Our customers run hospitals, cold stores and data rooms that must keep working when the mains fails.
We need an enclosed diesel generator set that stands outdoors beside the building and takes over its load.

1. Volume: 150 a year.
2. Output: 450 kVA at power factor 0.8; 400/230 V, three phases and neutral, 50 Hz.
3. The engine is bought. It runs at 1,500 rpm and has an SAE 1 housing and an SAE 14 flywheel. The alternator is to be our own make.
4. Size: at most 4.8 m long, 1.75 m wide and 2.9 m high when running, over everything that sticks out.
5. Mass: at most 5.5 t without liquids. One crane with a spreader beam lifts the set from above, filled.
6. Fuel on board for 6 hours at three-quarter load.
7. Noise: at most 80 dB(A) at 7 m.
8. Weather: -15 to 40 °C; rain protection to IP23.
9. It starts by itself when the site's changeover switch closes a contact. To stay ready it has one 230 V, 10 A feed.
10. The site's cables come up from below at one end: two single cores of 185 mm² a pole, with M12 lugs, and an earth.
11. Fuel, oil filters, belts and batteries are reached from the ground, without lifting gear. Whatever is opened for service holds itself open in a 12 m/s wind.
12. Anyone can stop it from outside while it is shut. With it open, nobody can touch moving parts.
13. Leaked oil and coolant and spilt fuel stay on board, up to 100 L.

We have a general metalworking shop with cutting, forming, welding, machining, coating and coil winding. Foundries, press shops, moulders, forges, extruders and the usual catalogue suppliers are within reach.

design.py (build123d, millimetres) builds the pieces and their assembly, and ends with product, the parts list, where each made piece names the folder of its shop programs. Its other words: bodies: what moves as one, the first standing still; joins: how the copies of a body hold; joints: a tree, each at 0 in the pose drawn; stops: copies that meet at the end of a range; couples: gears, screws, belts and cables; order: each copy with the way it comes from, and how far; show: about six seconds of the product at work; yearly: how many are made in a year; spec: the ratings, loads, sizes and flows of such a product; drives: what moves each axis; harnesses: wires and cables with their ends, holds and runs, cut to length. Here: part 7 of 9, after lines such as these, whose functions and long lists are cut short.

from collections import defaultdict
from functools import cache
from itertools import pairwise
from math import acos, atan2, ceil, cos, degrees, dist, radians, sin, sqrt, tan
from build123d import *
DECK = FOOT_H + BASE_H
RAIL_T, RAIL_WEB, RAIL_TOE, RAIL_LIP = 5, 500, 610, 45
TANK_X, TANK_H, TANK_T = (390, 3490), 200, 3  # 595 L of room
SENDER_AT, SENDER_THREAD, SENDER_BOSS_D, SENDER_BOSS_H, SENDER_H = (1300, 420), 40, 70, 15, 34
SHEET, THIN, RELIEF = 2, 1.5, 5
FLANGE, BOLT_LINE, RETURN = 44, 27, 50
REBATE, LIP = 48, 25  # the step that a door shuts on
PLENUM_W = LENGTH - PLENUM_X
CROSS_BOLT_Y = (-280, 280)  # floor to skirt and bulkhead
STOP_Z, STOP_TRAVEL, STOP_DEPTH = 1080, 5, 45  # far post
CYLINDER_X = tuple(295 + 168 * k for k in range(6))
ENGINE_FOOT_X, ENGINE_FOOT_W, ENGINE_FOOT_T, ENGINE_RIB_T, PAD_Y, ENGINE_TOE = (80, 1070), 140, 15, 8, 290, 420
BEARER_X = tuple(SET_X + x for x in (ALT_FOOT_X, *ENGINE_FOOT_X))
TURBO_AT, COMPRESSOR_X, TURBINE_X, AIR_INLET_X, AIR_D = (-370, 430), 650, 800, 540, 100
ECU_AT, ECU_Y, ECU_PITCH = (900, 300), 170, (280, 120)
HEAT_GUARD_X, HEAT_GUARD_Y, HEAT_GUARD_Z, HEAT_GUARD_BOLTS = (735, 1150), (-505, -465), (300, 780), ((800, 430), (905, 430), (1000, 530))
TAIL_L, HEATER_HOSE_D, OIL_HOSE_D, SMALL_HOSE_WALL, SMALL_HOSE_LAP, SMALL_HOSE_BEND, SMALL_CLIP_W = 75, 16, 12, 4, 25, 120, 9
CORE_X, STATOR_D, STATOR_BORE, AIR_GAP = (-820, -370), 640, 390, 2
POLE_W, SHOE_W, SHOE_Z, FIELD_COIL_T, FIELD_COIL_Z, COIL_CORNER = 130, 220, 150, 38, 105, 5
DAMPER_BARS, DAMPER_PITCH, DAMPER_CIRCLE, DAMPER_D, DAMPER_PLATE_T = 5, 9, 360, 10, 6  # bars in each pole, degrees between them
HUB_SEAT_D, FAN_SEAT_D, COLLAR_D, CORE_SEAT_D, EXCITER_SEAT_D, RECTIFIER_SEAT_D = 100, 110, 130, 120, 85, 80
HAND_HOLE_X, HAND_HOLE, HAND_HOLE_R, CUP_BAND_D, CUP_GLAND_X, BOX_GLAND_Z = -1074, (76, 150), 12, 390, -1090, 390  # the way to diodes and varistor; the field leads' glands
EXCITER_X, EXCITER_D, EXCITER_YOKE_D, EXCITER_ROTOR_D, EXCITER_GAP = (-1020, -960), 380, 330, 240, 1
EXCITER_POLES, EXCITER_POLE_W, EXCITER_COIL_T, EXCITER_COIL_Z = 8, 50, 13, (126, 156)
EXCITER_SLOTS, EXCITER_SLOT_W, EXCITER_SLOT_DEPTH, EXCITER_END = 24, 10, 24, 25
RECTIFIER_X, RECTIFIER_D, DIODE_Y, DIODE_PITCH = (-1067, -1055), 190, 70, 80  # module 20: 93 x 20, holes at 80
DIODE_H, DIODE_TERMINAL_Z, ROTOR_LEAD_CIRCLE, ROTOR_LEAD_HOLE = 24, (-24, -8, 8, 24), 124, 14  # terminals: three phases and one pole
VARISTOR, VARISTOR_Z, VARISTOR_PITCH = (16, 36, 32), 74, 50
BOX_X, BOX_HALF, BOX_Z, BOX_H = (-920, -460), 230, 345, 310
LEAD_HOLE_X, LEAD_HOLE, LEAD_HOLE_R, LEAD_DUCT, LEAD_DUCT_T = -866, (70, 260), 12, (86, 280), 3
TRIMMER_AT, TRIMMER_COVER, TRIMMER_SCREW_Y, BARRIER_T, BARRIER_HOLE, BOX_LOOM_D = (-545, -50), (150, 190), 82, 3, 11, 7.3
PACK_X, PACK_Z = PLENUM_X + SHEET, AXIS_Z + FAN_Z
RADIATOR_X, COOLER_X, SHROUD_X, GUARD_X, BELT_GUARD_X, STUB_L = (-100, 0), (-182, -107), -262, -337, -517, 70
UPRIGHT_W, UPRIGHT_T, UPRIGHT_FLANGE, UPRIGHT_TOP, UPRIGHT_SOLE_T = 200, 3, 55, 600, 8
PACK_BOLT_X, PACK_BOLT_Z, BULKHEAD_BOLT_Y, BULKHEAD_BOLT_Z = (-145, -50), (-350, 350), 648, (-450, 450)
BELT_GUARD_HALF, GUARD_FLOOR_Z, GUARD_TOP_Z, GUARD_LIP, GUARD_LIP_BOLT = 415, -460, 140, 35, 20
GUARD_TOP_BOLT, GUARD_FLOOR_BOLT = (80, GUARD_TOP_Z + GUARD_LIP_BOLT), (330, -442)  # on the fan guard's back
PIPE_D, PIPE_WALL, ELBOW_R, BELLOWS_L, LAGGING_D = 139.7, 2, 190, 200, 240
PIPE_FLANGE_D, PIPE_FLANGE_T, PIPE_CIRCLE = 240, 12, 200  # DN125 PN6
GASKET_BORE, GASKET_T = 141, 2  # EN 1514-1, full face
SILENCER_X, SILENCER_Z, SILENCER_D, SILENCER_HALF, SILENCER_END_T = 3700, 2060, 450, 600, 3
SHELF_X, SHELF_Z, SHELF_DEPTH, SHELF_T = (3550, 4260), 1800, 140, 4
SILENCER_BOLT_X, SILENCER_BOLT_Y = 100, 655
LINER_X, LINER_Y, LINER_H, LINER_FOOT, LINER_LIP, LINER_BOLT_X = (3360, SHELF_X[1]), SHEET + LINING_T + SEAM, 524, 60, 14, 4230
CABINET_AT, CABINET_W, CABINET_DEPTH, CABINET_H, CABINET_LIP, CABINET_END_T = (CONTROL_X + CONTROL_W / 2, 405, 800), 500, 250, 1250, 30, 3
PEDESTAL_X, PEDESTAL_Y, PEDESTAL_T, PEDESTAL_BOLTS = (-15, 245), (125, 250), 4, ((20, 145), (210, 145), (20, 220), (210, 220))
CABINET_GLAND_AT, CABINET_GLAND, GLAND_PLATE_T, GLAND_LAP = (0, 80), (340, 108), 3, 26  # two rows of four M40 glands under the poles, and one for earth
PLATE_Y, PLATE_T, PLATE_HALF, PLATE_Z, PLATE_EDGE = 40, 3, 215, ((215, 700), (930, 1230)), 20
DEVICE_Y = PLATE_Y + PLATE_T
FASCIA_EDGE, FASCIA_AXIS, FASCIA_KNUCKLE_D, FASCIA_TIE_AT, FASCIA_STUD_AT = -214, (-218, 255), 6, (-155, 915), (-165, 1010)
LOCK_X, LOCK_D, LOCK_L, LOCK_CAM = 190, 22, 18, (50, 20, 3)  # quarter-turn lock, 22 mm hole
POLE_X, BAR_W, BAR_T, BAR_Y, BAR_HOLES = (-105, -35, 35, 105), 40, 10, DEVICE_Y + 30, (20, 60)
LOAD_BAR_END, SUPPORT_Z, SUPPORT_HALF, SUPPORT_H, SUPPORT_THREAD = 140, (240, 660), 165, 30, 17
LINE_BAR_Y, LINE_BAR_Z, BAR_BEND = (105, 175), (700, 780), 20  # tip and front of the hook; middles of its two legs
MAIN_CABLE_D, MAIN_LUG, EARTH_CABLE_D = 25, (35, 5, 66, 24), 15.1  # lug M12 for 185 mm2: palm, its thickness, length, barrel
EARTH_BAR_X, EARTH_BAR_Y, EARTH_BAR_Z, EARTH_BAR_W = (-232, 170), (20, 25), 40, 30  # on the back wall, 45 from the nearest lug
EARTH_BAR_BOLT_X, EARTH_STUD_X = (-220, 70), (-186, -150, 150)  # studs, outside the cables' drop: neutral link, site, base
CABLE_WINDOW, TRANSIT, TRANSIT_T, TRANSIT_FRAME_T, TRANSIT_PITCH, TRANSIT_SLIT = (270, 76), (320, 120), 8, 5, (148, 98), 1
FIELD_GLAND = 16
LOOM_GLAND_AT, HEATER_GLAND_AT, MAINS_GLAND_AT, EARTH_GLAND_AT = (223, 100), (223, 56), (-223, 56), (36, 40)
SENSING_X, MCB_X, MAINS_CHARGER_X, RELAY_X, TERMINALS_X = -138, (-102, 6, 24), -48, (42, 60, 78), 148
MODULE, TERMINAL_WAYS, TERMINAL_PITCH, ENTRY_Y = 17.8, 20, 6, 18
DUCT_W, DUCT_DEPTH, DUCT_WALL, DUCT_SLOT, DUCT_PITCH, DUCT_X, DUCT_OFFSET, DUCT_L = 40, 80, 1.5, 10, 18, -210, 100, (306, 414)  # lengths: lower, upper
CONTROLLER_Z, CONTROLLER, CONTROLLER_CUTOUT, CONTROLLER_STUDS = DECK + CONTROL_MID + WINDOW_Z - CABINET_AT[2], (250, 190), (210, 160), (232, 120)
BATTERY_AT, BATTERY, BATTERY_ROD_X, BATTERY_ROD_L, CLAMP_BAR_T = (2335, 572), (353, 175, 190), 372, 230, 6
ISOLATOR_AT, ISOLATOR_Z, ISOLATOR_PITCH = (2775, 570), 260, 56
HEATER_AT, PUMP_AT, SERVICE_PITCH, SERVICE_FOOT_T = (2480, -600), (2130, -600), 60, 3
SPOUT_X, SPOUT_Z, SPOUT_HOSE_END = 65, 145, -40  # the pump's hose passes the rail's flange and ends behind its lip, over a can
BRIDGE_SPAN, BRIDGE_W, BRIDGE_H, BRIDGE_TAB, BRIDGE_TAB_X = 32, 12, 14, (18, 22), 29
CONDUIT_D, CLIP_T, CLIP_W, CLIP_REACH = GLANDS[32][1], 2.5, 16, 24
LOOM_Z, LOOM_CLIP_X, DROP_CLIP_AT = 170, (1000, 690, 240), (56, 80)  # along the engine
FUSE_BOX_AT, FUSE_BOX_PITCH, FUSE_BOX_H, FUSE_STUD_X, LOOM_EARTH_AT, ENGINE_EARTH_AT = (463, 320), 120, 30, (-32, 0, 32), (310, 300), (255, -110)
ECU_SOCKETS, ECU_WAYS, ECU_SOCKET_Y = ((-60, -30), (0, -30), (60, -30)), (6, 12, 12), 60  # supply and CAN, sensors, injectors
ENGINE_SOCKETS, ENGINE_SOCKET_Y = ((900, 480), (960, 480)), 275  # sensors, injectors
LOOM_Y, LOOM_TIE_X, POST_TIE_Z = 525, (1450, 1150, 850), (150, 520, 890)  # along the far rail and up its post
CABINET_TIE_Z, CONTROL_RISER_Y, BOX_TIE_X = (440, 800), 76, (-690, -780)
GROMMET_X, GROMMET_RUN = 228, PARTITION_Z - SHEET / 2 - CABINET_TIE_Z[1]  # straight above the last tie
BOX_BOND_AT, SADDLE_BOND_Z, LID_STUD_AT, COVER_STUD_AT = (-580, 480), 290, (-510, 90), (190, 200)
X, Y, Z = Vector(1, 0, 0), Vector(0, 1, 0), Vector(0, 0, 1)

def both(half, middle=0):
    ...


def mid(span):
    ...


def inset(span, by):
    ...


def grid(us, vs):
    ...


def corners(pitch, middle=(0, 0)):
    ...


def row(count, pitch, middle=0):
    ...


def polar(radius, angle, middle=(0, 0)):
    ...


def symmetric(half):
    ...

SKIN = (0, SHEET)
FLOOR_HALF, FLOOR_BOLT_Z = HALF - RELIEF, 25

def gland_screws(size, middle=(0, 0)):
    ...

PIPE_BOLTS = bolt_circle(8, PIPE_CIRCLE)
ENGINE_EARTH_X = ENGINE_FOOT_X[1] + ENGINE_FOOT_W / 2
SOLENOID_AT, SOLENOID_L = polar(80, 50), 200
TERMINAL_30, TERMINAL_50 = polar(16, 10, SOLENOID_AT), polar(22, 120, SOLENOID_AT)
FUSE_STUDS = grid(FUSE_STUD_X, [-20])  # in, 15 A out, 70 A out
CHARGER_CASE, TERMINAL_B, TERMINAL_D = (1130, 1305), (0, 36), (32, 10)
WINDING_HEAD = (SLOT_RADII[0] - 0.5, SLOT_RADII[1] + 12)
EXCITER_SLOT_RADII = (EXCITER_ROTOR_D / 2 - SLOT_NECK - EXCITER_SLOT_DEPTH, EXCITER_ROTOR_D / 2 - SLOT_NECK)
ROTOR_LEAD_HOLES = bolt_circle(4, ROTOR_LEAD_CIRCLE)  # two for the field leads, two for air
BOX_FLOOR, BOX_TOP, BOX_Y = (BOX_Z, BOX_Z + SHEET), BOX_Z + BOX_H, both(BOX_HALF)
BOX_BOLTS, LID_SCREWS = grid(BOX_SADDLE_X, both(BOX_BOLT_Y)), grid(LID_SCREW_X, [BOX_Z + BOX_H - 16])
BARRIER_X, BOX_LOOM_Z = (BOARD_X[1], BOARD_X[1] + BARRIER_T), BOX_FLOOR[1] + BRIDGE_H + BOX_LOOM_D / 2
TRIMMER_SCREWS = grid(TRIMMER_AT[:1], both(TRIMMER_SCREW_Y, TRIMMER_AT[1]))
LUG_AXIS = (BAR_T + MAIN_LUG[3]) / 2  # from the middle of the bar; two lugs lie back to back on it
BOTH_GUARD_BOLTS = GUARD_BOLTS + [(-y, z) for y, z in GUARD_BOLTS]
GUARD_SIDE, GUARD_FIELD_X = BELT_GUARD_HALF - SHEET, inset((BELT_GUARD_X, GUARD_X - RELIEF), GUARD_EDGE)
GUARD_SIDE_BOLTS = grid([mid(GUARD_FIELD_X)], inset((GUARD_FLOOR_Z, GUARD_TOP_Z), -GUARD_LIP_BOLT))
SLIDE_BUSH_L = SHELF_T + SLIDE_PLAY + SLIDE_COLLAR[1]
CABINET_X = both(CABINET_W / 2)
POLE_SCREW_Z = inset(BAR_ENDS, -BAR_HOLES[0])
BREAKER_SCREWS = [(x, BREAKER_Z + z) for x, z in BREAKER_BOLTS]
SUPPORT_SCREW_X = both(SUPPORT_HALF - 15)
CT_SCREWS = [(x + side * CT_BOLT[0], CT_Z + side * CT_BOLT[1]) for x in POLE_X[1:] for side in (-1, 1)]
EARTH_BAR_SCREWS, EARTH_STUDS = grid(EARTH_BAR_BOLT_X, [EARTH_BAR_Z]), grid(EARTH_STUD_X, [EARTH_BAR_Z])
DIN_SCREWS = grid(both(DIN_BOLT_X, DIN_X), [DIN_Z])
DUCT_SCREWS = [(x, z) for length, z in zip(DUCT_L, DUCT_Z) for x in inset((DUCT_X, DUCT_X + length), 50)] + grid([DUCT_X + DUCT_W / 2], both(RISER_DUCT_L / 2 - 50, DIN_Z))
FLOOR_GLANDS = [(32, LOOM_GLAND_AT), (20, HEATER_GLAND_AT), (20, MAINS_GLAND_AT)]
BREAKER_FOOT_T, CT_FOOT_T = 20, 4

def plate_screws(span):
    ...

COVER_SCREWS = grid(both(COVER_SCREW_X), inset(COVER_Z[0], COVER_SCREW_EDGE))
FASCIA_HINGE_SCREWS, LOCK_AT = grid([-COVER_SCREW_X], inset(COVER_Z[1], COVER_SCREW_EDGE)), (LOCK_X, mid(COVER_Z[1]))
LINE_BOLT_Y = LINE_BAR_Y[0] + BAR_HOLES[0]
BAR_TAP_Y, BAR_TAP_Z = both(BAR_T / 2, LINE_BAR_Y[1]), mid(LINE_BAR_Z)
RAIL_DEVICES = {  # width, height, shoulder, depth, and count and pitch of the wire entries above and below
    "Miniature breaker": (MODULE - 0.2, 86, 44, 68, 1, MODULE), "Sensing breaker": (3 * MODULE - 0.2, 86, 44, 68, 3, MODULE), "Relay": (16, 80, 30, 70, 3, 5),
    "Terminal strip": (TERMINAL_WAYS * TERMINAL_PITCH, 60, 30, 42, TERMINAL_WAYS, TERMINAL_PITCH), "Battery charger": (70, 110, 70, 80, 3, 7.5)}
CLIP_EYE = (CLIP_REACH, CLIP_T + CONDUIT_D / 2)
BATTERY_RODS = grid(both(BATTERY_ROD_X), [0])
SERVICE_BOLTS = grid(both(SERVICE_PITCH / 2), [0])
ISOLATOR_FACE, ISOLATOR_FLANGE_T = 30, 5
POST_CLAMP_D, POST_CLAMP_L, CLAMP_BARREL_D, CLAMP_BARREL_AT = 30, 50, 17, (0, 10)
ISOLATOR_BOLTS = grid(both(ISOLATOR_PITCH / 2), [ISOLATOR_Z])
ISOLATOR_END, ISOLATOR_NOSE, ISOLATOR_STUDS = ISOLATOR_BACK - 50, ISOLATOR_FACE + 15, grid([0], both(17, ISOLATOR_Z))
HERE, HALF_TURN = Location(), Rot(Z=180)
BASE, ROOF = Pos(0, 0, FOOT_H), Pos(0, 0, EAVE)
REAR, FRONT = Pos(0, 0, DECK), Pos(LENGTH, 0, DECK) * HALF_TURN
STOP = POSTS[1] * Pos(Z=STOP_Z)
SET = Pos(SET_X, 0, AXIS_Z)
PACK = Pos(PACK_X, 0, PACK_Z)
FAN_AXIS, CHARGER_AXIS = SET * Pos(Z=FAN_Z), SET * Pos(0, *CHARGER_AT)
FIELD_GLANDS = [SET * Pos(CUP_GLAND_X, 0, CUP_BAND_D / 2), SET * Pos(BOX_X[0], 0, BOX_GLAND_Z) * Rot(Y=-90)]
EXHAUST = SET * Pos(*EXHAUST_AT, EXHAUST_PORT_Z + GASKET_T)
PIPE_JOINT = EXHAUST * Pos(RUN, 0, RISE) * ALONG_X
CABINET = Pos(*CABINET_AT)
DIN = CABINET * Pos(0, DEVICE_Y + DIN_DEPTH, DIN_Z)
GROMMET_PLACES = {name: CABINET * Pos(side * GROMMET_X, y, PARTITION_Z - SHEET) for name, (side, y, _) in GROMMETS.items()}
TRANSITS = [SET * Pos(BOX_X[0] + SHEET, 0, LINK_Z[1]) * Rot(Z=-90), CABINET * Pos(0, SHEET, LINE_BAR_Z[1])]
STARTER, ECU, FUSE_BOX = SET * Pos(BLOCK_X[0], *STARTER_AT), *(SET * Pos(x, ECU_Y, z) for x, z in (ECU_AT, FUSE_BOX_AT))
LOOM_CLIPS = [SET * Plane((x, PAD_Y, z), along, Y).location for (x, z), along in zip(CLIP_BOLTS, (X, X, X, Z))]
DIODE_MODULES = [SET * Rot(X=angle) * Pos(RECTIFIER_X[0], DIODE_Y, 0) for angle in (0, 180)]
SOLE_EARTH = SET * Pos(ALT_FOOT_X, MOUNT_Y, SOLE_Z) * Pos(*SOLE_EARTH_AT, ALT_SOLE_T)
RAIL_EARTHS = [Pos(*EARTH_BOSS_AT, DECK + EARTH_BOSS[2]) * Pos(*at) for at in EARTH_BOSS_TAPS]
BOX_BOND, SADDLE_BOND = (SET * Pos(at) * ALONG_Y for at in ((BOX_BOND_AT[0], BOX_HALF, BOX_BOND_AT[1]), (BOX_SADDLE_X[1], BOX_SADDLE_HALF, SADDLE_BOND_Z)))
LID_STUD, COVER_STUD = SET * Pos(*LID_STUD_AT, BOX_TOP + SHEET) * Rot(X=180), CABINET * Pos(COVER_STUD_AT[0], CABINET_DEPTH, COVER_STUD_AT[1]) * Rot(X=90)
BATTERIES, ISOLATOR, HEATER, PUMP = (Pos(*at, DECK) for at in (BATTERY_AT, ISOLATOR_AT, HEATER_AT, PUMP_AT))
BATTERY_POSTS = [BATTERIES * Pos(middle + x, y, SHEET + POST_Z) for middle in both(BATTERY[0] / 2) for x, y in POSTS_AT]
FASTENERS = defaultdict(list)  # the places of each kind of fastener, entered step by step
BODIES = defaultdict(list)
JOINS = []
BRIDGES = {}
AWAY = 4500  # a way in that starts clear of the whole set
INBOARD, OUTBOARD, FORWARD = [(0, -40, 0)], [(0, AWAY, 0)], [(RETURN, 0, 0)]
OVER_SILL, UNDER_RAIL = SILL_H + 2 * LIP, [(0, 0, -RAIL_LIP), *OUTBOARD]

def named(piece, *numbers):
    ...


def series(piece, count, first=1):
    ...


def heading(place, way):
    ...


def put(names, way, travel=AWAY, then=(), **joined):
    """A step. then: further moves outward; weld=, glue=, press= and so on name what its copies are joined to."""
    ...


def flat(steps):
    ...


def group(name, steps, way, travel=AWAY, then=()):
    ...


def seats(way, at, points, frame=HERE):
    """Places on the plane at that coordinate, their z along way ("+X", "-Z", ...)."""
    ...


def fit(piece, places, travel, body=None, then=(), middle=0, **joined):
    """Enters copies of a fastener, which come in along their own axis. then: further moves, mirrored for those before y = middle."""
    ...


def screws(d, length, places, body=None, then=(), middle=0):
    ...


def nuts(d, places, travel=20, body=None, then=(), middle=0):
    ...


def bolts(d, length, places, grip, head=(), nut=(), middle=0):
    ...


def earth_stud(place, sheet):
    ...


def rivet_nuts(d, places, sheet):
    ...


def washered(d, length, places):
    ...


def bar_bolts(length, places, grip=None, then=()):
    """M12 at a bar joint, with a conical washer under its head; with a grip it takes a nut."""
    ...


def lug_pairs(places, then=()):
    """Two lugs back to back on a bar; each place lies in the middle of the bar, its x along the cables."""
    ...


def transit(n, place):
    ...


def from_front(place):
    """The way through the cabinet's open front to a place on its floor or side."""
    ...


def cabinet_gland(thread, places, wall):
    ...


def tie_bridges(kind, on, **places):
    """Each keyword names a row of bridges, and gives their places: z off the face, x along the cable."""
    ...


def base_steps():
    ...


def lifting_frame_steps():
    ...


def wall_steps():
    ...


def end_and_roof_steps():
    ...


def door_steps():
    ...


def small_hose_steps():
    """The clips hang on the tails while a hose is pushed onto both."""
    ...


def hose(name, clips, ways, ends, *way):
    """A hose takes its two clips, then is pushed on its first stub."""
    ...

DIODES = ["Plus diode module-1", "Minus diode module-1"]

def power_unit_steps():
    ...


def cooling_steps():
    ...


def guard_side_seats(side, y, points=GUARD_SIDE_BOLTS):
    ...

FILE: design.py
def guard_steps():
    """The guards go round the fan before the cooling pack, and are then screwed to its shroud."""
    steps, floor, top = [], "Belt guard floor-1", "Belt guard top-1"
    for name, side in (("Near fan guard-1", -1), ("Far fan guard-1", 1)):
        places = seats("-X", GUARD_X, [(side * y, z) for y, z in (GUARD_TOP_BOLT, GUARD_FLOOR_BOLT)], PACK)
        steps += group(name.lower(), [put(name, Z), rivet_nuts(6, places, name)], Y * side)
    return steps + [
        *group("guard floor", [put(floor, Z), put("Trough end-1", X, weld=floor),
                               *(rivet_nuts(6, guard_side_seats(side, GUARD_SIDE, GUARD_SIDE_BOLTS[:1]), floor) for side in (-1, 1))], -Z, 150, [X * AWAY]),
        screws(6, 16, seats("-X", GUARD_X - SHEET, symmetric([GUARD_FLOOR_BOLT]), PACK), then=OUTBOARD),
        *group("guard top", [put(top, Z), *(rivet_nuts(6, guard_side_seats(side, GUARD_SIDE, GUARD_SIDE_BOLTS[1:]), top) for side in (-1, 1))], Y),
        screws(6, 16, seats("-X", GUARD_X - SHEET, symmetric([GUARD_TOP_BOLT]), PACK)),
        *hose("Bottom hose-1", named("Coolant hose clip", 1, 2), (Z, X), ["Engine-1", "Radiator-1"], -Z, 160, [X * AWAY]),
        *cooling_steps(),
        *(screws(6, 16, [seat]) for seat in seats("-X", SHROUD_X - SHEET, BOTH_GUARD_BOLTS, PACK)),
    ]


def guard_side_steps():
    """Through the front doors' openings, as at a belt change."""
    out, back = 150, -X * 230
    return [[put(f"Belt guard side-{n}", Y * side, out, [back, Y * side * AWAY]), screws(6, 16, guard_side_seats(side, BELT_GUARD_HALF), then=[Y * out, back, *OUTBOARD])]
            for n, side in ((1, -1), (2, 1))]


def exhaust_steps():
    line = ["Pipe flange-1", "Exhaust riser-1", "Bellows ring-1", "Bellows-1", "Bellows ring-2", "Exhaust riser-2", "Exhaust elbow-1", "Exhaust pipe-1", "Pipe flange-2"]
    ways = [Z] * 6 + [X] * 2
    return [
        put("Exhaust gasket-1", Z),
        *group("exhaust line", [put(line[0], Z), *(put(piece, way, weld=before) for before, piece, way in zip(line, line[1:], ways))], Z),
        screws(16, 30, seats("+Z", PIPE_FLANGE_T, PIPE_BOLTS, EXHAUST), then=[(0, PIPE_D / 2, 0)], middle=TURBO_AT[0]),
        put("Near lagging-1", -Y, tie="Exhaust pipe-1"),
        put("Far lagging-1", Y, LAGGING_D / 2, [Z * AWAY], tie="Exhaust pipe-1"),
        put("Bellows jacket-1", "tied", tie="Exhaust riser-1"),
        put("Heat guard-1", -Y, 5, [-Z * 60, -Y * AWAY]),
        screws(8, 16, seats("-Y", HEAT_GUARD_Y[0], HEAT_GUARD_BOLTS, SET)),
        put("Bulkhead-1", X),
        *bolts(8, 16, seats("+X", SHEET, grid(both(BULKHEAD_BOLT_Y), BULKHEAD_BOLT_Z), PACK), SHEET + UPRIGHT_T),
    ]


def plenum_steps():
    shell, silencer = "Silencer shell-1", [put("Silencer shell-1", Z)]
    for n, way in ((1, -Y), (2, Y)):
        partition = f"Silencer partition-{n}"
        silencer += group(f"partition {n}", [put(partition, Z, weld=shell), put(series("Transfer tube", 2, 2 * n - 1), way, weld=partition)], way)
    silencer += [put("Silencer inlet-1", -X, weld=shell), put("Pipe flange-3", -X, weld="Silencer inlet-1"), put("Tail pipe-1", Z, weld=shell)]
    for n, way, foot in ((1, -Y, "Silencer foot-1"), (2, Y, "Sliding silencer foot-1")):
        silencer += [put(f"Silencer end-{n}", way, weld=shell), put(foot, way, weld=f"Silencer end-{n}")]
    (fixed, sliding), seat, grip = (grid(both(SILENCER_BOLT_X, SILENCER_X), [y]) for y in both(SILENCER_BOLT_Y)), SHELF_Z + THIN, THIN + SHELF_T
    splitters = series("Splitter", 2)
    return [
        *bolts(8, 16, seats("+X", PACK_X + 2 * SHEET, grid(CROSS_BOLT_Y, [SHEET + FLOOR_BOLT_Z]), REAR), 2 * SHEET, [(PLENUM_W / 2, 0, 0)]),
        *group("attenuator", [put(splitters, Z), put(series("Splitter lining", 2), Y),
                              put("Near plenum liner-1", -Y, weld=splitters), put("Far plenum liner-1", Y, weld=splitters)], Z),
        *bolts(8, 16, seats("+Z", seat, grid([LINER_BOLT_X], both(SILENCER_BOLT_Y))), grip, FORWARD, INBOARD),
        *group("silencer", silencer, Z),
        *bolts(8, 20, seats("+Z", seat + SHELF_T, fixed), grip + SHELF_T),
        put(series("Slide bush", 2), Z, 2 * SLIDE_BUSH_L),
        *bolts(8, 25, seats("+Z", seat + SLIDE_BUSH_L, sliding), grip + SLIDE_BUSH_L),
        put("Exhaust gasket-2", Z),
        *bolts(16, 45, seats("+Z", PIPE_FLANGE_T, PIPE_BOLTS, PIPE_JOINT), 2 * PIPE_FLANGE_T + GASKET_T, [(0, PIPE_D, 0)], [(0, PIPE_D, 0), *FORWARD], TURBO_AT[0]),
    ]


def cabinet_steps():
    def front(y, points):
        return seats("+Y", y, points, CABINET)

    def riser(side, y):
        return [CABINET * Plane((side * (CABINET_W / 2 - SHEET), y, z), Z, X * -side).location for z in CABINET_TIE_Z]

    plates = [p for span in PLATE_Z for p in plate_screws(span)]
    BODIES["breaker handle"].append("Breaker handle-1")
    power = [
        put("Power plate-1", Z),
        put(["Breaker-1", "Breaker handle-1"], Y),
        put([*series("Bar support", 2), *series("Current transformer", 3)], Y),
        screws(6, 25, front(DEVICE_Y + BREAKER_FOOT_T, BREAKER_SCREWS)),
        washered(6, 40, front(BAR_Y, grid(SUPPORT_SCREW_X, SUPPORT_Z))),
        screws(5, 10, front(DEVICE_Y + CT_FOOT_T, CT_SCREWS)),
        put(series("Line bar", 4), Z),
        put(series("Load bar", 4), Y),
        bar_bolts(35, front(BAR_Y + BAR_T, grid(POLE_X, POLE_SCREW_Z))),
        screws(8, 25, front(BAR_Y + BAR_T, grid(POLE_X, SUPPORT_Z))),
        bar_bolts(30, seats("+Z", LINE_BAR_Z[0] + BAR_T / 2, [(POLE_X[0], LINE_BOLT_Y)], CABINET), BAR_T),
        lug_pairs([CABINET * Pos(x, LINE_BOLT_Y, LINE_BAR_Z[1]) * Rot(Z=-90) for x in POLE_X]),
        screws(6, 12, front(BAR_TAP_Y[1], [(POLE_X[0], BAR_TAP_Z)])),
        put(series("Bar fuse", 3), Y),
    ]
    control = [
        put("Control plate-1", Z),
        put(["DIN rail-1", "Lower duct-1", "Upper duct-1"], Y),
        put("Riser duct-1", Y),
        screws(5, 10, front(DEVICE_Y + DUCT_WALL, DUCT_SCREWS)),
        screws(5, 10, front(DEVICE_Y + 1, DIN_SCREWS)),
        *(put(device, Y, snap="DIN rail-1") for device in ("Sensing breaker-1", *series("Miniature breaker", 3), *series("Relay", 3), "Terminal strip-1", "Battery charger-1")),
    ]
    cabinet = [
        put("Cabinet-1", Z),
        put("Cabinet floor-1", -Z, weld="Cabinet-1"),
        tie_bridges("Cabinet", "Cabinet-1", loom_riser=riser(1, LOOM_GLAND_AT[1]), heater_riser=riser(1, HEATER_GLAND_AT[1]),
                    control_riser=riser(-1, CONTROL_RISER_Y), neutral_riser=riser(-1, LINE_BOLT_Y)[:1]),
        put("Cabinet partition-1", Z, weld="Cabinet-1"),
        put("Cabinet top-1", Z, weld="Cabinet-1"),
        *group("stand", [put("Pedestal-1", Z, weld="Cabinet floor-1"), put(["Front pedestal cheek-1", "Rear pedestal cheek-1"], -Y, weld="Pedestal-1")], -Z),
        *(put(f"{name}-1", Z, LIP, from_front(place), snap="Cabinet partition-1") for name, place in GROMMET_PLACES.items()),
        fit(f"Standoff M6x{PLATE_Y}", front(0, plates), 30, press="Cabinet-1"),
        fit(f"Standoff M6x{EARTH_BAR_Y[0]}", front(0, EARTH_BAR_SCREWS), 30, press="Cabinet-1"),
        rivet_nuts(6, front(CABINET_DEPTH, COVER_SCREWS + FASCIA_HINGE_SCREWS), "Cabinet-1"),
        transit(2, TRANSITS[1]),
        *(cabinet_gland(thread, seats("-Z", -CABINET_END_T, [at], CABINET), CABINET_END_T) for thread, at in FLOOR_GLANDS),
        cabinet_gland(25, seats("+X", CABINET_X[1], [EARTH_GLAND_AT], CABINET), SHEET),
        put("Cabinet gland plate-1", -Z, LIP, [-Y * AWAY]),
        screws(6, 12, seats("-Z", -CABINET_END_T - GLAND_PLATE_T, gland_screws(CABINET_GLAND, CABINET_GLAND_AT), CABINET)),
        *group("earth bar", [put("Earth bar-1", Z), bolts(10, 20, front(EARTH_BAR_Y[1], EARTH_STUDS), EARTH_BAR_Y[1] - EARTH_BAR_Y[0])], Y, 30, [X * 30, *OUTBOARD]),
        screws(6, 12, front(EARTH_BAR_Y[1], EARTH_BAR_SCREWS), then=[Y * 30, X * 30, *OUTBOARD]),
        *group("power plate", power, Y),
        *group("control plate", control, Y),
        screws(6, 12, front(DEVICE_Y, plates)),
    ]
    return [
        *group("cabinet", cabinet, Y),
        *bolts(10, 25, seats("+Z", DECK - CABINET_AT[2] + PEDESTAL_T, PEDESTAL_BOLTS, CABINET), PEDESTAL_T + RAIL_T, nut=UNDER_RAIL),
    ]


def cover_steps():
    fascia, hinge_parts, stud = "Control fascia-1", ["Fascia hinge leaf-1", "Fascia hinge foot-1"], seats("-Y", CABINET_DEPTH, [FASCIA_STUD_AT], CABINET)
    BODIES["fascia"] += [fascia, "Controller-1", hinge_parts[0], "Fascia lock body-1", "Fascia lock nut-1", "Fascia tie bridge-1"]
    BODIES["fascia lock"].append("Fascia lock cam-1")
    JOINS.append([hinge_parts[0], fascia, "weld"])
    return [
        *group("breaker cover", [put("Breaker cover-1", Z), earth_stud(COVER_STUD, "Breaker cover-1")], Y),
        *group("fascia", [put(fascia, Z), put(hinge_parts, Y), fit("Earth stud", stud, 20, "fascia", weld=fascia),
                          tie_bridges("Fascia", fascia, fascia=[CABINET * Plane((FASCIA_TIE_AT[0], CABINET_DEPTH, FASCIA_TIE_AT[1]), X, -Y).location]),
                          put("Fascia lock body-1", Y), put("Fascia lock nut-1", -Y), put("Fascia lock cam-1", -Y), put("Controller-1", Y), nuts(6, stud, body="fascia"),
                          nuts(5, seats("-Y", CABINET_DEPTH, corners(CONTROLLER_STUDS, (0, CONTROLLER_Z)), CABINET), body="fascia")], -X, LOCK_D, OUTBOARD),
        screws(6, 16, seats("+Y", CABINET_DEPTH + SHEET, COVER_SCREWS + FASCIA_HINGE_SCREWS, CABINET)),
        *group("box lid", [put("Terminal box lid-1", Z), earth_stud(LID_STUD, "Terminal box lid-1"),
                           rivet_nuts(6, seats("+Z", BOX_TOP + 2 * SHEET, TRIMMER_SCREWS, SET), "Terminal box lid-1"),
                           put("Trimmer cover-1", Z), screws(6, 16, seats("+Z", BOX_TOP + 3 * SHEET, TRIMMER_SCREWS, SET))], Z),
        *(screws(6, 16, seats(way, y, LID_SCREWS, SET)) for way, y in zip(("-Y", "+Y"), inset(BOX_Y, -SHEET))),
    ]


def service_steps():
    BODIES["isolator key"].append("Isolator key-1")
    feet = [seat for place in (ISOLATOR, HEATER, PUMP) for seat in seats("+Z", SERVICE_FOOT_T, SERVICE_BOLTS, place)]
    return [
        put(["Coolant heater-1", "Sump pump-1"], -Y),
        put("Isolator bracket-1", Y),
        *bolts(8, 20, feet[:2], SERVICE_FOOT_T + RAIL_T, [(0, 0, 2 * ISOLATOR_Z), *OUTBOARD], UNDER_RAIL),
        *bolts(8, 20, feet[2:], SERVICE_FOOT_T + RAIL_T, OUTBOARD, UNDER_RAIL),
        fit(f"Hose clip {OIL_HOSE_D}", [PUMP * Pos(SPOUT_X, 0, SPOUT_Z + SMALL_HOSE_LAP / 2) * Rot(X=180)], SMALL_HOSE_LAP, clamp="Oil outlet hose-1"),
        put("Oil outlet hose-1", "threaded", press="Sump pump-1"),
        put(["Isolator-1", "Isolator key-1"], Y),
        *bolts(6, 16, seats("+Y", ISOLATOR_FACE + ISOLATOR_FLANGE_T, ISOLATOR_BOLTS, ISOLATOR), ISOLATOR_FLANGE_T + SERVICE_FOOT_T, nut=[Z * ISOLATOR_Z]),
    ]


def battery_steps():
    """Through the far front door's opening."""
    clamp_top = SHEET + BATTERY[2] + CLAMP_BAR_T
    return [
        put("Battery tray-1", Z, OVER_SILL, OUTBOARD),
        fit("Battery rod", seats("+Z", clamp_top + 14, BATTERY_RODS, BATTERIES), OVER_SILL, then=OUTBOARD),
        nuts(8, seats("+Z", SHEET, BATTERY_RODS, BATTERIES), BATTERY_ROD_L, then=OUTBOARD),
        nuts(8, seats("-Z", -RAIL_T, BATTERY_RODS, BATTERIES), then=UNDER_RAIL),
        *(put(battery, Z, OVER_SILL, OUTBOARD) for battery in series("Battery", 2)),
        put("Battery clamp-1", Z, LIP, OUTBOARD),
        nuts(8, seats("+Z", clamp_top, BATTERY_RODS, BATTERIES), then=OUTBOARD),
        put("Plus clamp-1", Z, LIP, OUTBOARD, clamp="Battery-1"),
        put("Battery link-1", Z, LIP, OUTBOARD, clamp=series("Battery", 2)),
        put("Minus clamp-1", Z, LIP, OUTBOARD, clamp="Battery-2"),
        *(put(f"{pole} boot-1", "threaded", press=f"{pole} clamp-1") for pole in ("Plus", "Minus")),
    ]


BODIES["rain flap"].append("Rain flap-1")
JOINS += [["Bearing inner ring-1", "Rotor shaft-1", "press"], ["Flap collar-1", "Tail pipe-1", "clamp"]]
ORDER = flat([base_steps(), power_unit_steps(), guard_steps(), exhaust_steps(), cabinet_steps(), service_steps(), small_hose_steps(), lifting_frame_steps(), cover_steps(),
              wall_steps(), guard_side_steps(), battery_steps(), plenum_steps(), door_steps(), end_and_roof_steps(), put(["Flap collar-1", "Rain flap-1"], Z)])


# ================================================================ wiring
# Supplies and what they feed:
#   400/230 V, 650 A from the stator: terminal links, 2 x 185 mm2 a pole, line bars, breaker 800 A, load bars. The neutral is earthed before the breaker.
#   230 V from the stator through a 4 A fuse: regulator board, exciter coils (42 V, 3 A); exciter winding, diodes, field coils (70 A).
#   24 V from the batteries, the isolator in their return to the engine block: starter (70 mm2); through 70 A the charging alternator; through 15 A the cabinet.
#   24 V in the cabinet: F1 feeds the controller and, through the stop button, relays K1 (start) and K2 (run); F2 feeds the engine control unit.
#   Controller: three current transformers, the line voltages through 6 A fuses on the bars and F4, level sender, D+, stop button, CAN; it trips the breaker.
#   A transfer switch starts the set by closing ways 19 and 20. The engine control unit has a lead to the injectors and one to the sensors.
#   230 V, 10 A from the site to ways 13, 14 and 17, through F3: battery charger, and the coolant heater while K3 is at rest.
#   Earth: the earth bar and the alternator's frame to one bare boss on the base; straps from frame to terminal box and its lid, and from the bar to the breaker cover.
NETS = {"N": "blue", "L3": "grey", "L2": "black", "L1": "brown"}
EARTH_CABLE, BOX_STRAP, COVER_STRAP = (f"{mm2} mm2 flex green-yellow" for mm2 in (95, 50, 16))


def spot(place, at=(0, 0, 0)):
    return [round(c, 3) for c in (place * Pos(at)).position]


def terminal(on, by, place, at, out, across=None, **more):
    """across: along the row of pins, or along the stud under a ring."""
    return {"on": on, "by": by, "at": spot(place, at), "out": heading(place, out), **({"row": heading(place, across)} if across else {}), **more}


def under_screw(d, length, place, at, out, axis):
    """A ring terminal under the head of the screw that stands there."""
    kind = f"Screw M{d}x{length}"
    _, n = min((dist(seat.position, spot(place, at)), n) for n, seat in enumerate(FASTENERS[kind], 1))
    return terminal(f"{kind}-{n}", f"ring M{d}", place, at, out, axis)


def hold(place, at, along, **how):
    return {**how, "at": spot(place, at), "along": heading(place, along)}


def ties(bridges, bundle_d):
    return [hold(place, (0, 0, BRIDGE_H + bundle_d / 2), X, tie=name) for name, place in BRIDGES[bridges]]


def grommet(name, way):
    return hold(GROMMET_PLACES[name], Z * mid(SKIN), way, by=f"{name}-1")


def numbered(prefix, stops):
    return {f"{prefix}{n}": stop for n, stop in enumerate(stops, 1)}


def run(*via, **how):
    return {"via": list(via), **how}


def ducted(duct, *via):
    return {"via": list(via), "dressed": True, "in": duct}


def harness(name, after, stops, runs, wires=(), cables=()):
    """Two holds with no length between them are joined straight."""
    holds = {key: stop for key, stop in stops.items() if "along" in stop}
    for each in runs:
        via = each["via"][:1]
        for a, b in pairwise(each["via"]):
            via += [ceil(dist(holds[a]["at"], holds[b]["at"])), b] if str(a) in holds and str(b) in holds else [b]
        each["via"] = via
    return {"name": name, "after": after, "ends": {key: stop for key, stop in stops.items() if key not in holds}, "holds": holds,
            "runs": runs, "wires": list(wires), "cables": list(cables)}


def unbranched(name, after, way, wires=(), cables=()):
    """way: end a, then free lengths, points and holds in turn, then end b."""
    keys = ["a", *(f"h{k}" for k in range(1, len(way) - 1)), "b"]
    stops = {key: stop for key, stop in zip(keys, way) if isinstance(stop, dict)}
    return harness(name, after, stops, [run(*(key if key in stops else stop for key, stop in zip(keys, way)))], wires, cables)


def lead(name, after, net, size, amps, *way):
    return unbranched(name, after, way, [[net, "a.1", "b.1", size, amps]])


def main_cables():
    def lug(n, on):
        return terminal(on, "ring M12", FASTENERS["Cable lug"][n], (MAIN_LUG[2], 0, MAIN_LUG[3] / 2), X, drawn=f"Cable lug-{n + 1}", mm2=185)

    lead_l, span_l = (226, 204, 204, 226, 270, 247, 247, 270), (710, 605, 505, 425)
    for n, (side, (k, (net, colour))) in enumerate(grid((-1, 1), list(enumerate(NETS.items())))):
        at, link, core = POLE_X[k], f"Terminal link-{k + 1}", ("185 mm2 silicone " + colour, 325)
        root = (LEAD_HOLE_X - side * LUG_AXIS, at, sqrt(WINDING_HEAD[1] ** 2 - at ** 2))
        yield lead(f"Stator lead {n + 1}", "Stator winding-1", net, *core, terminal("Stator winding-1", "weld", SET, root, Z), lead_l[n], lug(n, link) | {"after": "@terminal box"})
        seals = [hold(place, (way * at, TRANSIT_T / 2, side * LUG_AXIS), Y * way, by=name) for name, place, way in zip(series("Cable transit", 2), TRANSITS, (-1, 1))]
        yield harness(f"Output cable {n + 1}", "@cabinet", {"link": lug(n + 8, link), "bar": lug(n + 16, f"Line bar-{k + 1}"), **numbered("seal", seals)},
                      [run("link", 128, "seal1", span_l[k], "seal2", 53, "bar")],
                      cables=[{"kind": "1x185 sheathed silicone cable", "d": MAIN_CABLE_D, "from": "link", "to": "bar", "cores": [[net, "1", "1", colour, core[1]]]}])


START, FINISH = 0, 1
FIELD_HEAD_X, EXCITER_HEAD_X = CORE_X[0] - DAMPER_PLATE_T - FIELD_COIL_T, EXCITER_X[0] - DAMPER_PLATE_T - EXCITER_COIL_T
COILS = {  # count, and where start and finish leave the rear head of the first coil, which stands on +z
    "Field coil": (4, ((FIELD_HEAD_X, 40, FIELD_COIL_Z + 7), (FIELD_HEAD_X, -40, SHOE_Z - 10))),
    "Exciter coil": (EXCITER_POLES, ((EXCITER_HEAD_X, 18, mid(EXCITER_COIL_Z)), (EXCITER_HEAD_X, -18, EXCITER_COIL_Z[1] - 4)))}


def coil_place(piece, n):
    return SET * Rot(X=360 / COILS[piece][0] * (n - 1))


def coil_end(piece, n, end):
    """All coils are wound alike. Links join finish to finish and start to start, so that the poles alternate N, S."""
    return terminal(f"{piece}-{n}", "weld", coil_place(piece, n), COILS[piece][1][end], -X)


def rotor_leads():
    """Plus enters coil 1 at its start, and goes on through coils 4, 3 and 2; it leaves 2 at its start."""
    core = ("16 mm2 PTFE white", 70)
    for n, (module, name, pole, tape_angle, lengths) in enumerate(zip(DIODE_MODULES, DIODES, "+-", (45, 30), ((180, 110), (184, 130))), 1):
        turn, face = SET * Rot(X=180 * (n - 1)), -DIODE_H
        for phase, z in zip("UVW", DIODE_TERMINAL_Z):
            tail = terminal("Exciter winding-1", "weld", turn, (EXCITER_X[0] - EXCITER_END, mid(EXCITER_SLOT_RADII), z), -X)
            yield lead(f"Exciter lead {phase}{n}", name, "EXCITER " + phase, "10 mm2 PTFE white", 40, tail, 62, terminal(name, "ring M5", module, (face, 0, z), Y, -X))
        yield lead(f"Field lead {n}", name, "FIELD" + pole, *core, terminal(name, "ring M5", module, (face, 0, DIODE_TERMINAL_Z[3]), (Z - Y).normalized(), -X), lengths[0],
                   *(spot(turn, (x, *ROTOR_LEAD_HOLES[0])) for x in (RECTIFIER_X[0], *EXCITER_X)),
                   hold(turn, (FIELD_HEAD_X - 66, *polar(HUB_SEAT_D / 2 + 3, tape_angle)), X, by="tape", on="Rotor shaft-1"), lengths[1], coil_end("Field coil", n, START))
    poles = [terminal(name, "ring M5", module, (-DIODE_H, 0, DIODE_TERMINAL_Z[3]), out, -X)
             for name, module, out in zip(DIODES, DIODE_MODULES, (Z, -(Y + Z).normalized()))]
    tails = [terminal("Varistor-1", "lead", SET, (RECTIFIER_X[0] - VARISTOR[0], side * 10, VARISTOR_Z), -X) for side in (1, -1)]
    yield lead("Varistor plus", "Varistor-1", "FIELD+", "2.5 mm2 PTFE red", 0, tails[0], 90, poles[0])
    yield lead("Varistor minus", "Varistor-1", "FIELD-", "2.5 mm2 PTFE black", 0, tails[1], 70,
               hold(SET, (RECTIFIER_X[0] - DIODE_H - 4, *polar(RECTIFIER_SEAT_D / 2 + 1.5, 150)), Vector(0, *polar(1, 240)), by="tape", on="Rotor shaft-1"), 47, poles[1])
    for n, (a, b, end) in enumerate(((1, 4, FINISH), (4, 3, START), (3, 2, FINISH)), 1):
        crossed, side = (a, 1) if end == FINISH else (b, -1)
        tape = hold(coil_place("Field coil", crossed), (FIELD_HEAD_X - 3.5, side * 55, COILS["Field coil"][1][end][2]), Y, by="tape", on=f"Field coil-{crossed}")
        yield lead(f"Pole link {n}", "@pole wheel", f"POLE {n}", *core, coil_end("Field coil", a, end), 115 if end == START else 110, tape, 110 if end == START else 160,
                   coil_end("Field coil", b, end))

def regulator_wiring():
    """The field leads are welded on while the end bracket is on the bench, and run outside to the box: two terminals and a gland free the bracket."""
    for n in range(1, EXCITER_POLES):
        ends = [coil_end("Exciter coil", coil, FINISH if n % 2 else START) for coil in (n, n + 1)]
        yield lead(f"Exciter link {n}", "Exciter coil-1", f"EXCITER POLE {n}", "1.5 mm2 silicone white", 3, ends[0], 155 if n % 2 else 145, ends[1])
    glands = [hold(place, (0, 0, 14), Z * way, by=f"Gland M{FIELD_GLAND}-{n}") for place, way, n in zip(FIELD_GLANDS, (1, -1), (2, 1))]
    in_box = {"supply": {"board": "Regulator board-1", "ref": "J1", "out": [-1, 0, 0]}, "field": {"board": "Regulator board-1", "ref": "J2", "out": [-1, 0, 0]},
              **numbered("tie", ties("box", BOX_LOOM_D)), "gland2": glands[1]}
    stops = {**{key: {**stop, "after": "@end bracket"} for key, stop in in_box.items()}, "bay": hold(SET, (BARRIER_X[1] + 4, 0, BOX_LOOM_Z), -X),
             "stator": terminal("Stator winding-1", "lead", SET, (LEAD_HOLE_X + 18, 0, WINDING_HEAD[1]), Z, Y, pitch=8),
             "gland1": glands[0], "fork": hold(SET, (CUP_GLAND_X, 0, EXCITER_COIL_Z[1] + 14), Z),
             "plus": coil_end("Exciter coil", 1, START), "minus": coil_end("Exciter coil", EXCITER_POLES, START)}
    yield harness("Regulator", f"Gland M{FIELD_GLAND}-2", stops,
                  [run("supply", 75, "bay"), run("field", 58, "bay"), run("bay", "tie1", "tie2", 175, spot(SET, (LEAD_HOLE_X + 18, 0, BOX_Z - 10)), "stator"),
                   run("plus", 65, "fork"), run("minus", 170, spot(SET, (CUP_GLAND_X + 15, *polar(EXCITER_COIL_Z[1], 62))), "fork"),
                   run("fork", "gland1", 325, spot(SET, (CUP_GLAND_X + 20, 0, BOX_GLAND_Z - 15)), "gland2", 165, "tie2", cover="sleeve")],
                  [["L", "stator.1", "supply.1", "1.5 mm2 silicone brown", 2], ["N", "stator.2", "supply.2", "1.5 mm2 silicone blue", 2],
                   ["BUS", "field.1", "plus.1", "1.5 mm2 silicone red", 3], ["FIELD", "field.2", "minus.1", "1.5 mm2 silicone black", 3]])


def earth_cables():
    def bar(x, out):
        return under_screw(10, 20, CABINET, (x, EARTH_BAR_Y[1], EARTH_BAR_Z), out, Y)

    origin, down = (0, 0, 0), (BOX_BOND.inverse() * SADDLE_BOND).position
    rail, strap = [under_screw(12, 20, seat, origin, out, Z) for seat, out in zip(RAIL_EARTHS, (-Y, X))], Vector(down.X, down.Y).normalized()
    yield lead("Neutral link", "@power plate", "PE", EARTH_CABLE, 0, under_screw(12, 30, CABINET, (POLE_X[0], LINE_BOLT_Y, LINE_BAR_Z[0] + BAR_T / 2), -X, Z), 340,
               *ties("neutral_riser", EARTH_CABLE_D), 420, bar(EARTH_STUD_X[0], Z))
    yield lead("Cabinet earth", "@cabinet", "PE", EARTH_CABLE, 0, bar(EARTH_STUD_X[-1], X), 112, hold(CABINET, (CABINET_X[1] + 19, *EARTH_GLAND_AT), X, by="Gland M25-1"), 560, rail[0])
    yield lead("Alternator earth", "@power unit", "PE", EARTH_CABLE, 0, under_screw(12, 20, SOLE_EARTH, origin, Y, Z), 260, rail[1])
    yield lead("Box earth", "@terminal box", "PE", BOX_STRAP, 0, under_screw(8, 20, BOX_BOND, origin, strap, Z), 195, under_screw(8, 16, SADDLE_BOND, origin, -strap, Z))
    yield lead("Lid earth", "@terminal box", "PE", COVER_STRAP, 0, under_screw(8, 20, BOX_BOND, -Z * SHEET, X, -Z), 300, terminal("Earth stud-3", "ring M6", LID_STUD, origin, -X, Z))
    yield lead("Cover earth", "@power plate", "PE", COVER_STRAP, 0, under_screw(6, 12, CABINET, (EARTH_BAR_BOLT_X[1], EARTH_BAR_Y[1], EARTH_BAR_Z), Z, Y), 115,
               hold(CABINET, (COVER_STUD_AT[0] - RETURN, SHEET + 4, 3 * EARTH_BAR_Z), X, by="tape", on="Cabinet-1"), 400, terminal("Earth stud-1", "ring M6", COVER_STUD, origin, -Y, Z))


def fuse_stud(n):
    return terminal("Fuse box-1", "ring M6", FUSE_BOX, (FUSE_STUDS[n][0], FUSE_BOX_H, FUSE_STUDS[n][1]), -Z, Y)


def battery_cables():
    def clamp(name, post, way):
        return terminal(name, "solder", post, (way * POST_CLAMP_L, 0, 10), X * way)

    def starter(out):
        return terminal("Starter-1", "ring M10", STARTER, (SOLENOID_L, *TERMINAL_30), out, X)

    switch = [terminal("Isolator-1", "ring M10", ISOLATOR, (x, ISOLATOR_END, z), out, -Y) for (x, z), out in zip(ISOLATOR_STUDS, (X, Z))]
    yield lead("Battery plus", "Plus clamp-1", "BATTERY+", "70 mm2 flex red", 55, clamp("Plus clamp-1", BATTERY_POSTS[0], -1), 600, starter(Y))
    yield lead("Battery minus", "Minus clamp-1", "BATTERY-", "70 mm2 flex black", 55, clamp("Minus clamp-1", BATTERY_POSTS[3], 1), 285, switch[0])
    yield lead("Engine return", "Isolator-1", "0V", "70 mm2 flex black", 55, switch[1], 360, under_screw(12, 25, SET, (ENGINE_EARTH_X, *ENGINE_EARTH_AT), Y, X))
    yield lead("Fuse feed", "Fuse box-1", "BATTERY+", "35 mm2 flex red", 55, starter(Z), 255, fuse_stud(0))


def rail_entry(name, x, way, ways=None):
    """The upper (1) or lower (-1) terminals of a device on the rail; ways: which of them, from 1."""
    _, height, _, _, *entries = RAIL_DEVICES[name[:-2]]
    pins = {str(n): (x + u, ENTRY_Y, way * height / 2) for n, u in enumerate(row(*entries), 1) if not ways or n in ways}
    middle = sum((Vector(at) for at in pins.values()), Vector()) / len(pins)
    return terminal(name, "ferrule", DIN, middle, Z * way, X, pins={n: spot(DIN, at) for n, at in pins.items()})


def can_cable(start, end, pins):
    return {"kind": "2x0.5 screened twisted pair cable", "d": 5.5, "from": start, "to": end,
            "cores": [[net, str(pins[0] + k), str(pins[1] + k), colour, 0.05] for k, (net, colour) in enumerate((("CAN H", "yellow"), ("CAN L", "green")))]}


def engine_wiring():
    ecu = [terminal("Engine control unit-1", f"Deutsch {ways}", ECU, (x, ECU_SOCKET_Y, z), Y, X) for ways, (x, z) in zip(ECU_WAYS, ECU_SOCKETS)]
    line_y, rail_z = PAD_Y + CLIP_EYE[1], DECK + BRIDGE_H + CONDUIT_D / 2
    stops = {"ecu": ecu[0], "fuse": fuse_stud(1), "charge": fuse_stud(2), "x": rail_entry("Terminal strip-1", TERMINALS_X, -1, range(1, 13)),
             "b": terminal("Charging alternator-1", "ring M8", CHARGER_AXIS, (CHARGER_CASE[0], *TERMINAL_B), -Z, -X),
             "d": terminal("Charging alternator-1", "ring M5", CHARGER_AXIS, (CHARGER_CASE[0], *TERMINAL_D), -Z, -X),
             "solenoid": terminal("Starter-1", "ring M5", STARTER, (SOLENOID_L, *TERMINAL_50), -Y, X),
             "block": terminal("Engine-1", "ring M8", SET, (LOOM_EARTH_AT[0], ECU_Y, LOOM_EARTH_AT[1]), -Z, Y),
             "sender": terminal("Level sender-1", "Deutsch 2", BASE, (*SENDER_AT, TANK_H + SENDER_BOSS_H + SENDER_H), Z, X),
             "stop": terminal("Stop switch-1", "ferrule", STOP, (0, STOP_DEPTH, 0), Y, X, pitch=8),
             **numbered("clip", (hold(clip, (0, *CLIP_EYE), -X, by=f"Loom clip-{n}") for n, clip in enumerate(LOOM_CLIPS, 1))),
             **numbered("fork", [*(hold(SET, (x, line_y, LOOM_Z), -X) for x in (780, 520, 330)), *(hold(HERE, (x, LOOM_Y, rail_z), -X) for x in (1520, 1230))]),
             **numbered("rail", ties("far_rail", CONDUIT_D)), **numbered("post", ties("post", 6)), **numbered("wall", ties("loom_riser", 13)),
             "gland": hold(CABINET, (*LOOM_GLAND_AT, -25), Z, by="Gland M32-1"), "grommet": grommet("Loom grommet", Z)}
    runs = [run("clip1", "fork1", "clip2", "fork2", "fork3", "clip3", 219, "clip4", 620, spot(SET, (80, 420, -120)), "fork4", "rail1", "fork5", "rail2", "rail3", 445, "gland",
                cover="conduit 17"),
            run("gland", 468, "wall1", "wall2", GROMMET_RUN, "grommet", 235, "x", cover="ties"), run("stop", 225, "post3", "post2", "post1", 405, "fork4", cover="sleeve"),
            *(run(*via, cover="sleeve") for via in (("b", 165, "clip1"), ("d", 160, "clip1"), ("ecu", 145, "fork1"), ("charge", 170, "fork2"), ("fuse", 225, "fork3"),
                                                    ("solenoid", 100, "fork3"), ("block", 195, "fork3"), ("sender", 150, "fork5")))]
    wires = [["CHARGE", "b.1", "charge.1", "25 mm2 flex red", 55], ["B+", "fuse.1", "x.1", "2.5 mm2 flex red", 12], ["0V", "block.1", "x.2", "2.5 mm2 flex black", 5],
             ["ECU+", "x.3", "ecu.1", "1.5 mm2 flex red", 8], ["0V", "ecu.2", "block.1", "1.5 mm2 flex black", 8], ["RUN", "x.4", "ecu.3", "1 mm2 flex orange", 0.2],
             ["START", "x.5", "solenoid.1", "1.5 mm2 flex violet", 3], ["D+", "x.6", "d.1", "1 mm2 flex white", 0.2],
             ["LEVEL", "x.9", "sender.1", "1 mm2 flex grey", 0.02], ["LEVEL 0V", "x.10", "sender.2", "1 mm2 flex brown", 0.02],
             ["+24V", "x.11", "stop.1", "1.5 mm2 flex red", 3], ["STOP", "x.12", "stop.2", "1.5 mm2 flex pink", 3]]
    yield harness("Engine loom", "Stop nut-1", stops, runs, wires, [can_cable("x", "ecu", (7, 4))])
    sensors = ("CRANK SPEED A", "CRANK SPEED B", "CAM TIMING A", "CAM TIMING B", "SENSOR 5V", "SENSOR RETURN",
               "OIL PRESSURE", "OIL HEAT", "COOLANT HEAT", "FUEL PRESSURE", "BOOST", "AIR HEAT")
    injectors = [f"INJECTOR {n}{side}" for n in range(1, len(CYLINDER_X) + 1) for side in "AB"]
    leads = (("Sensor lead", "12x0.75 screened twisted pair cable", sensors, 0.05, 350, "key A"), ("Injector lead", "12x1 cable", injectors, 1, 310, "key B"))
    for (name, kind, nets, amps, length, key), plug, (x, z) in zip(leads, ecu[1:], ENGINE_SOCKETS):
        yield unbranched(name, "Engine control unit-1", (plug | {"keyed": key}, length, terminal("Engine-1", "Deutsch 12", SET, (x, ENGINE_SOCKET_Y, z), Y, X, keyed=key)),
                         cables=[{"kind": kind, "d": 11.2, "from": "a", "to": "b", "cores": [[net, str(n), str(n), "black", amps] for n, net in enumerate(nets, 1)]}])
    way = [rail_entry("Terminal strip-1", TERMINALS_X, -1, (15, 16, 18)), 212, grommet("Heater grommet", -Z), GROMMET_RUN,
           *ties("heater_riser", 8.5)[::-1], 463, hold(CABINET, (*HEATER_GLAND_AT, -20), -Z, by="Gland M20-1"), 585,
           *ties("bearer", 8.5), 620, [BEARER_X[0] - 90, 50 - RAIL_WEB, DECK + 20], [BEARER_X[0], -RAIL_TOE, DECK + 25], *ties("near_rail", 8.5), 250,
           terminal("Coolant heater-1", "lead", HEATER, (-28, -55, 100), -X)]
    yield unbranched("Heater cable", "Coolant heater-1", way,
                     cables=[{"kind": "3x2.5 cable", "d": 8.5, "from": "a", "to": "b",
                              "cores": [["SITE N", "15", "2", "blue", 6.5], ["HEAT", "16", "1", "brown", 6.5], ["PE", "18", "3", "green-yellow", 0]]}])
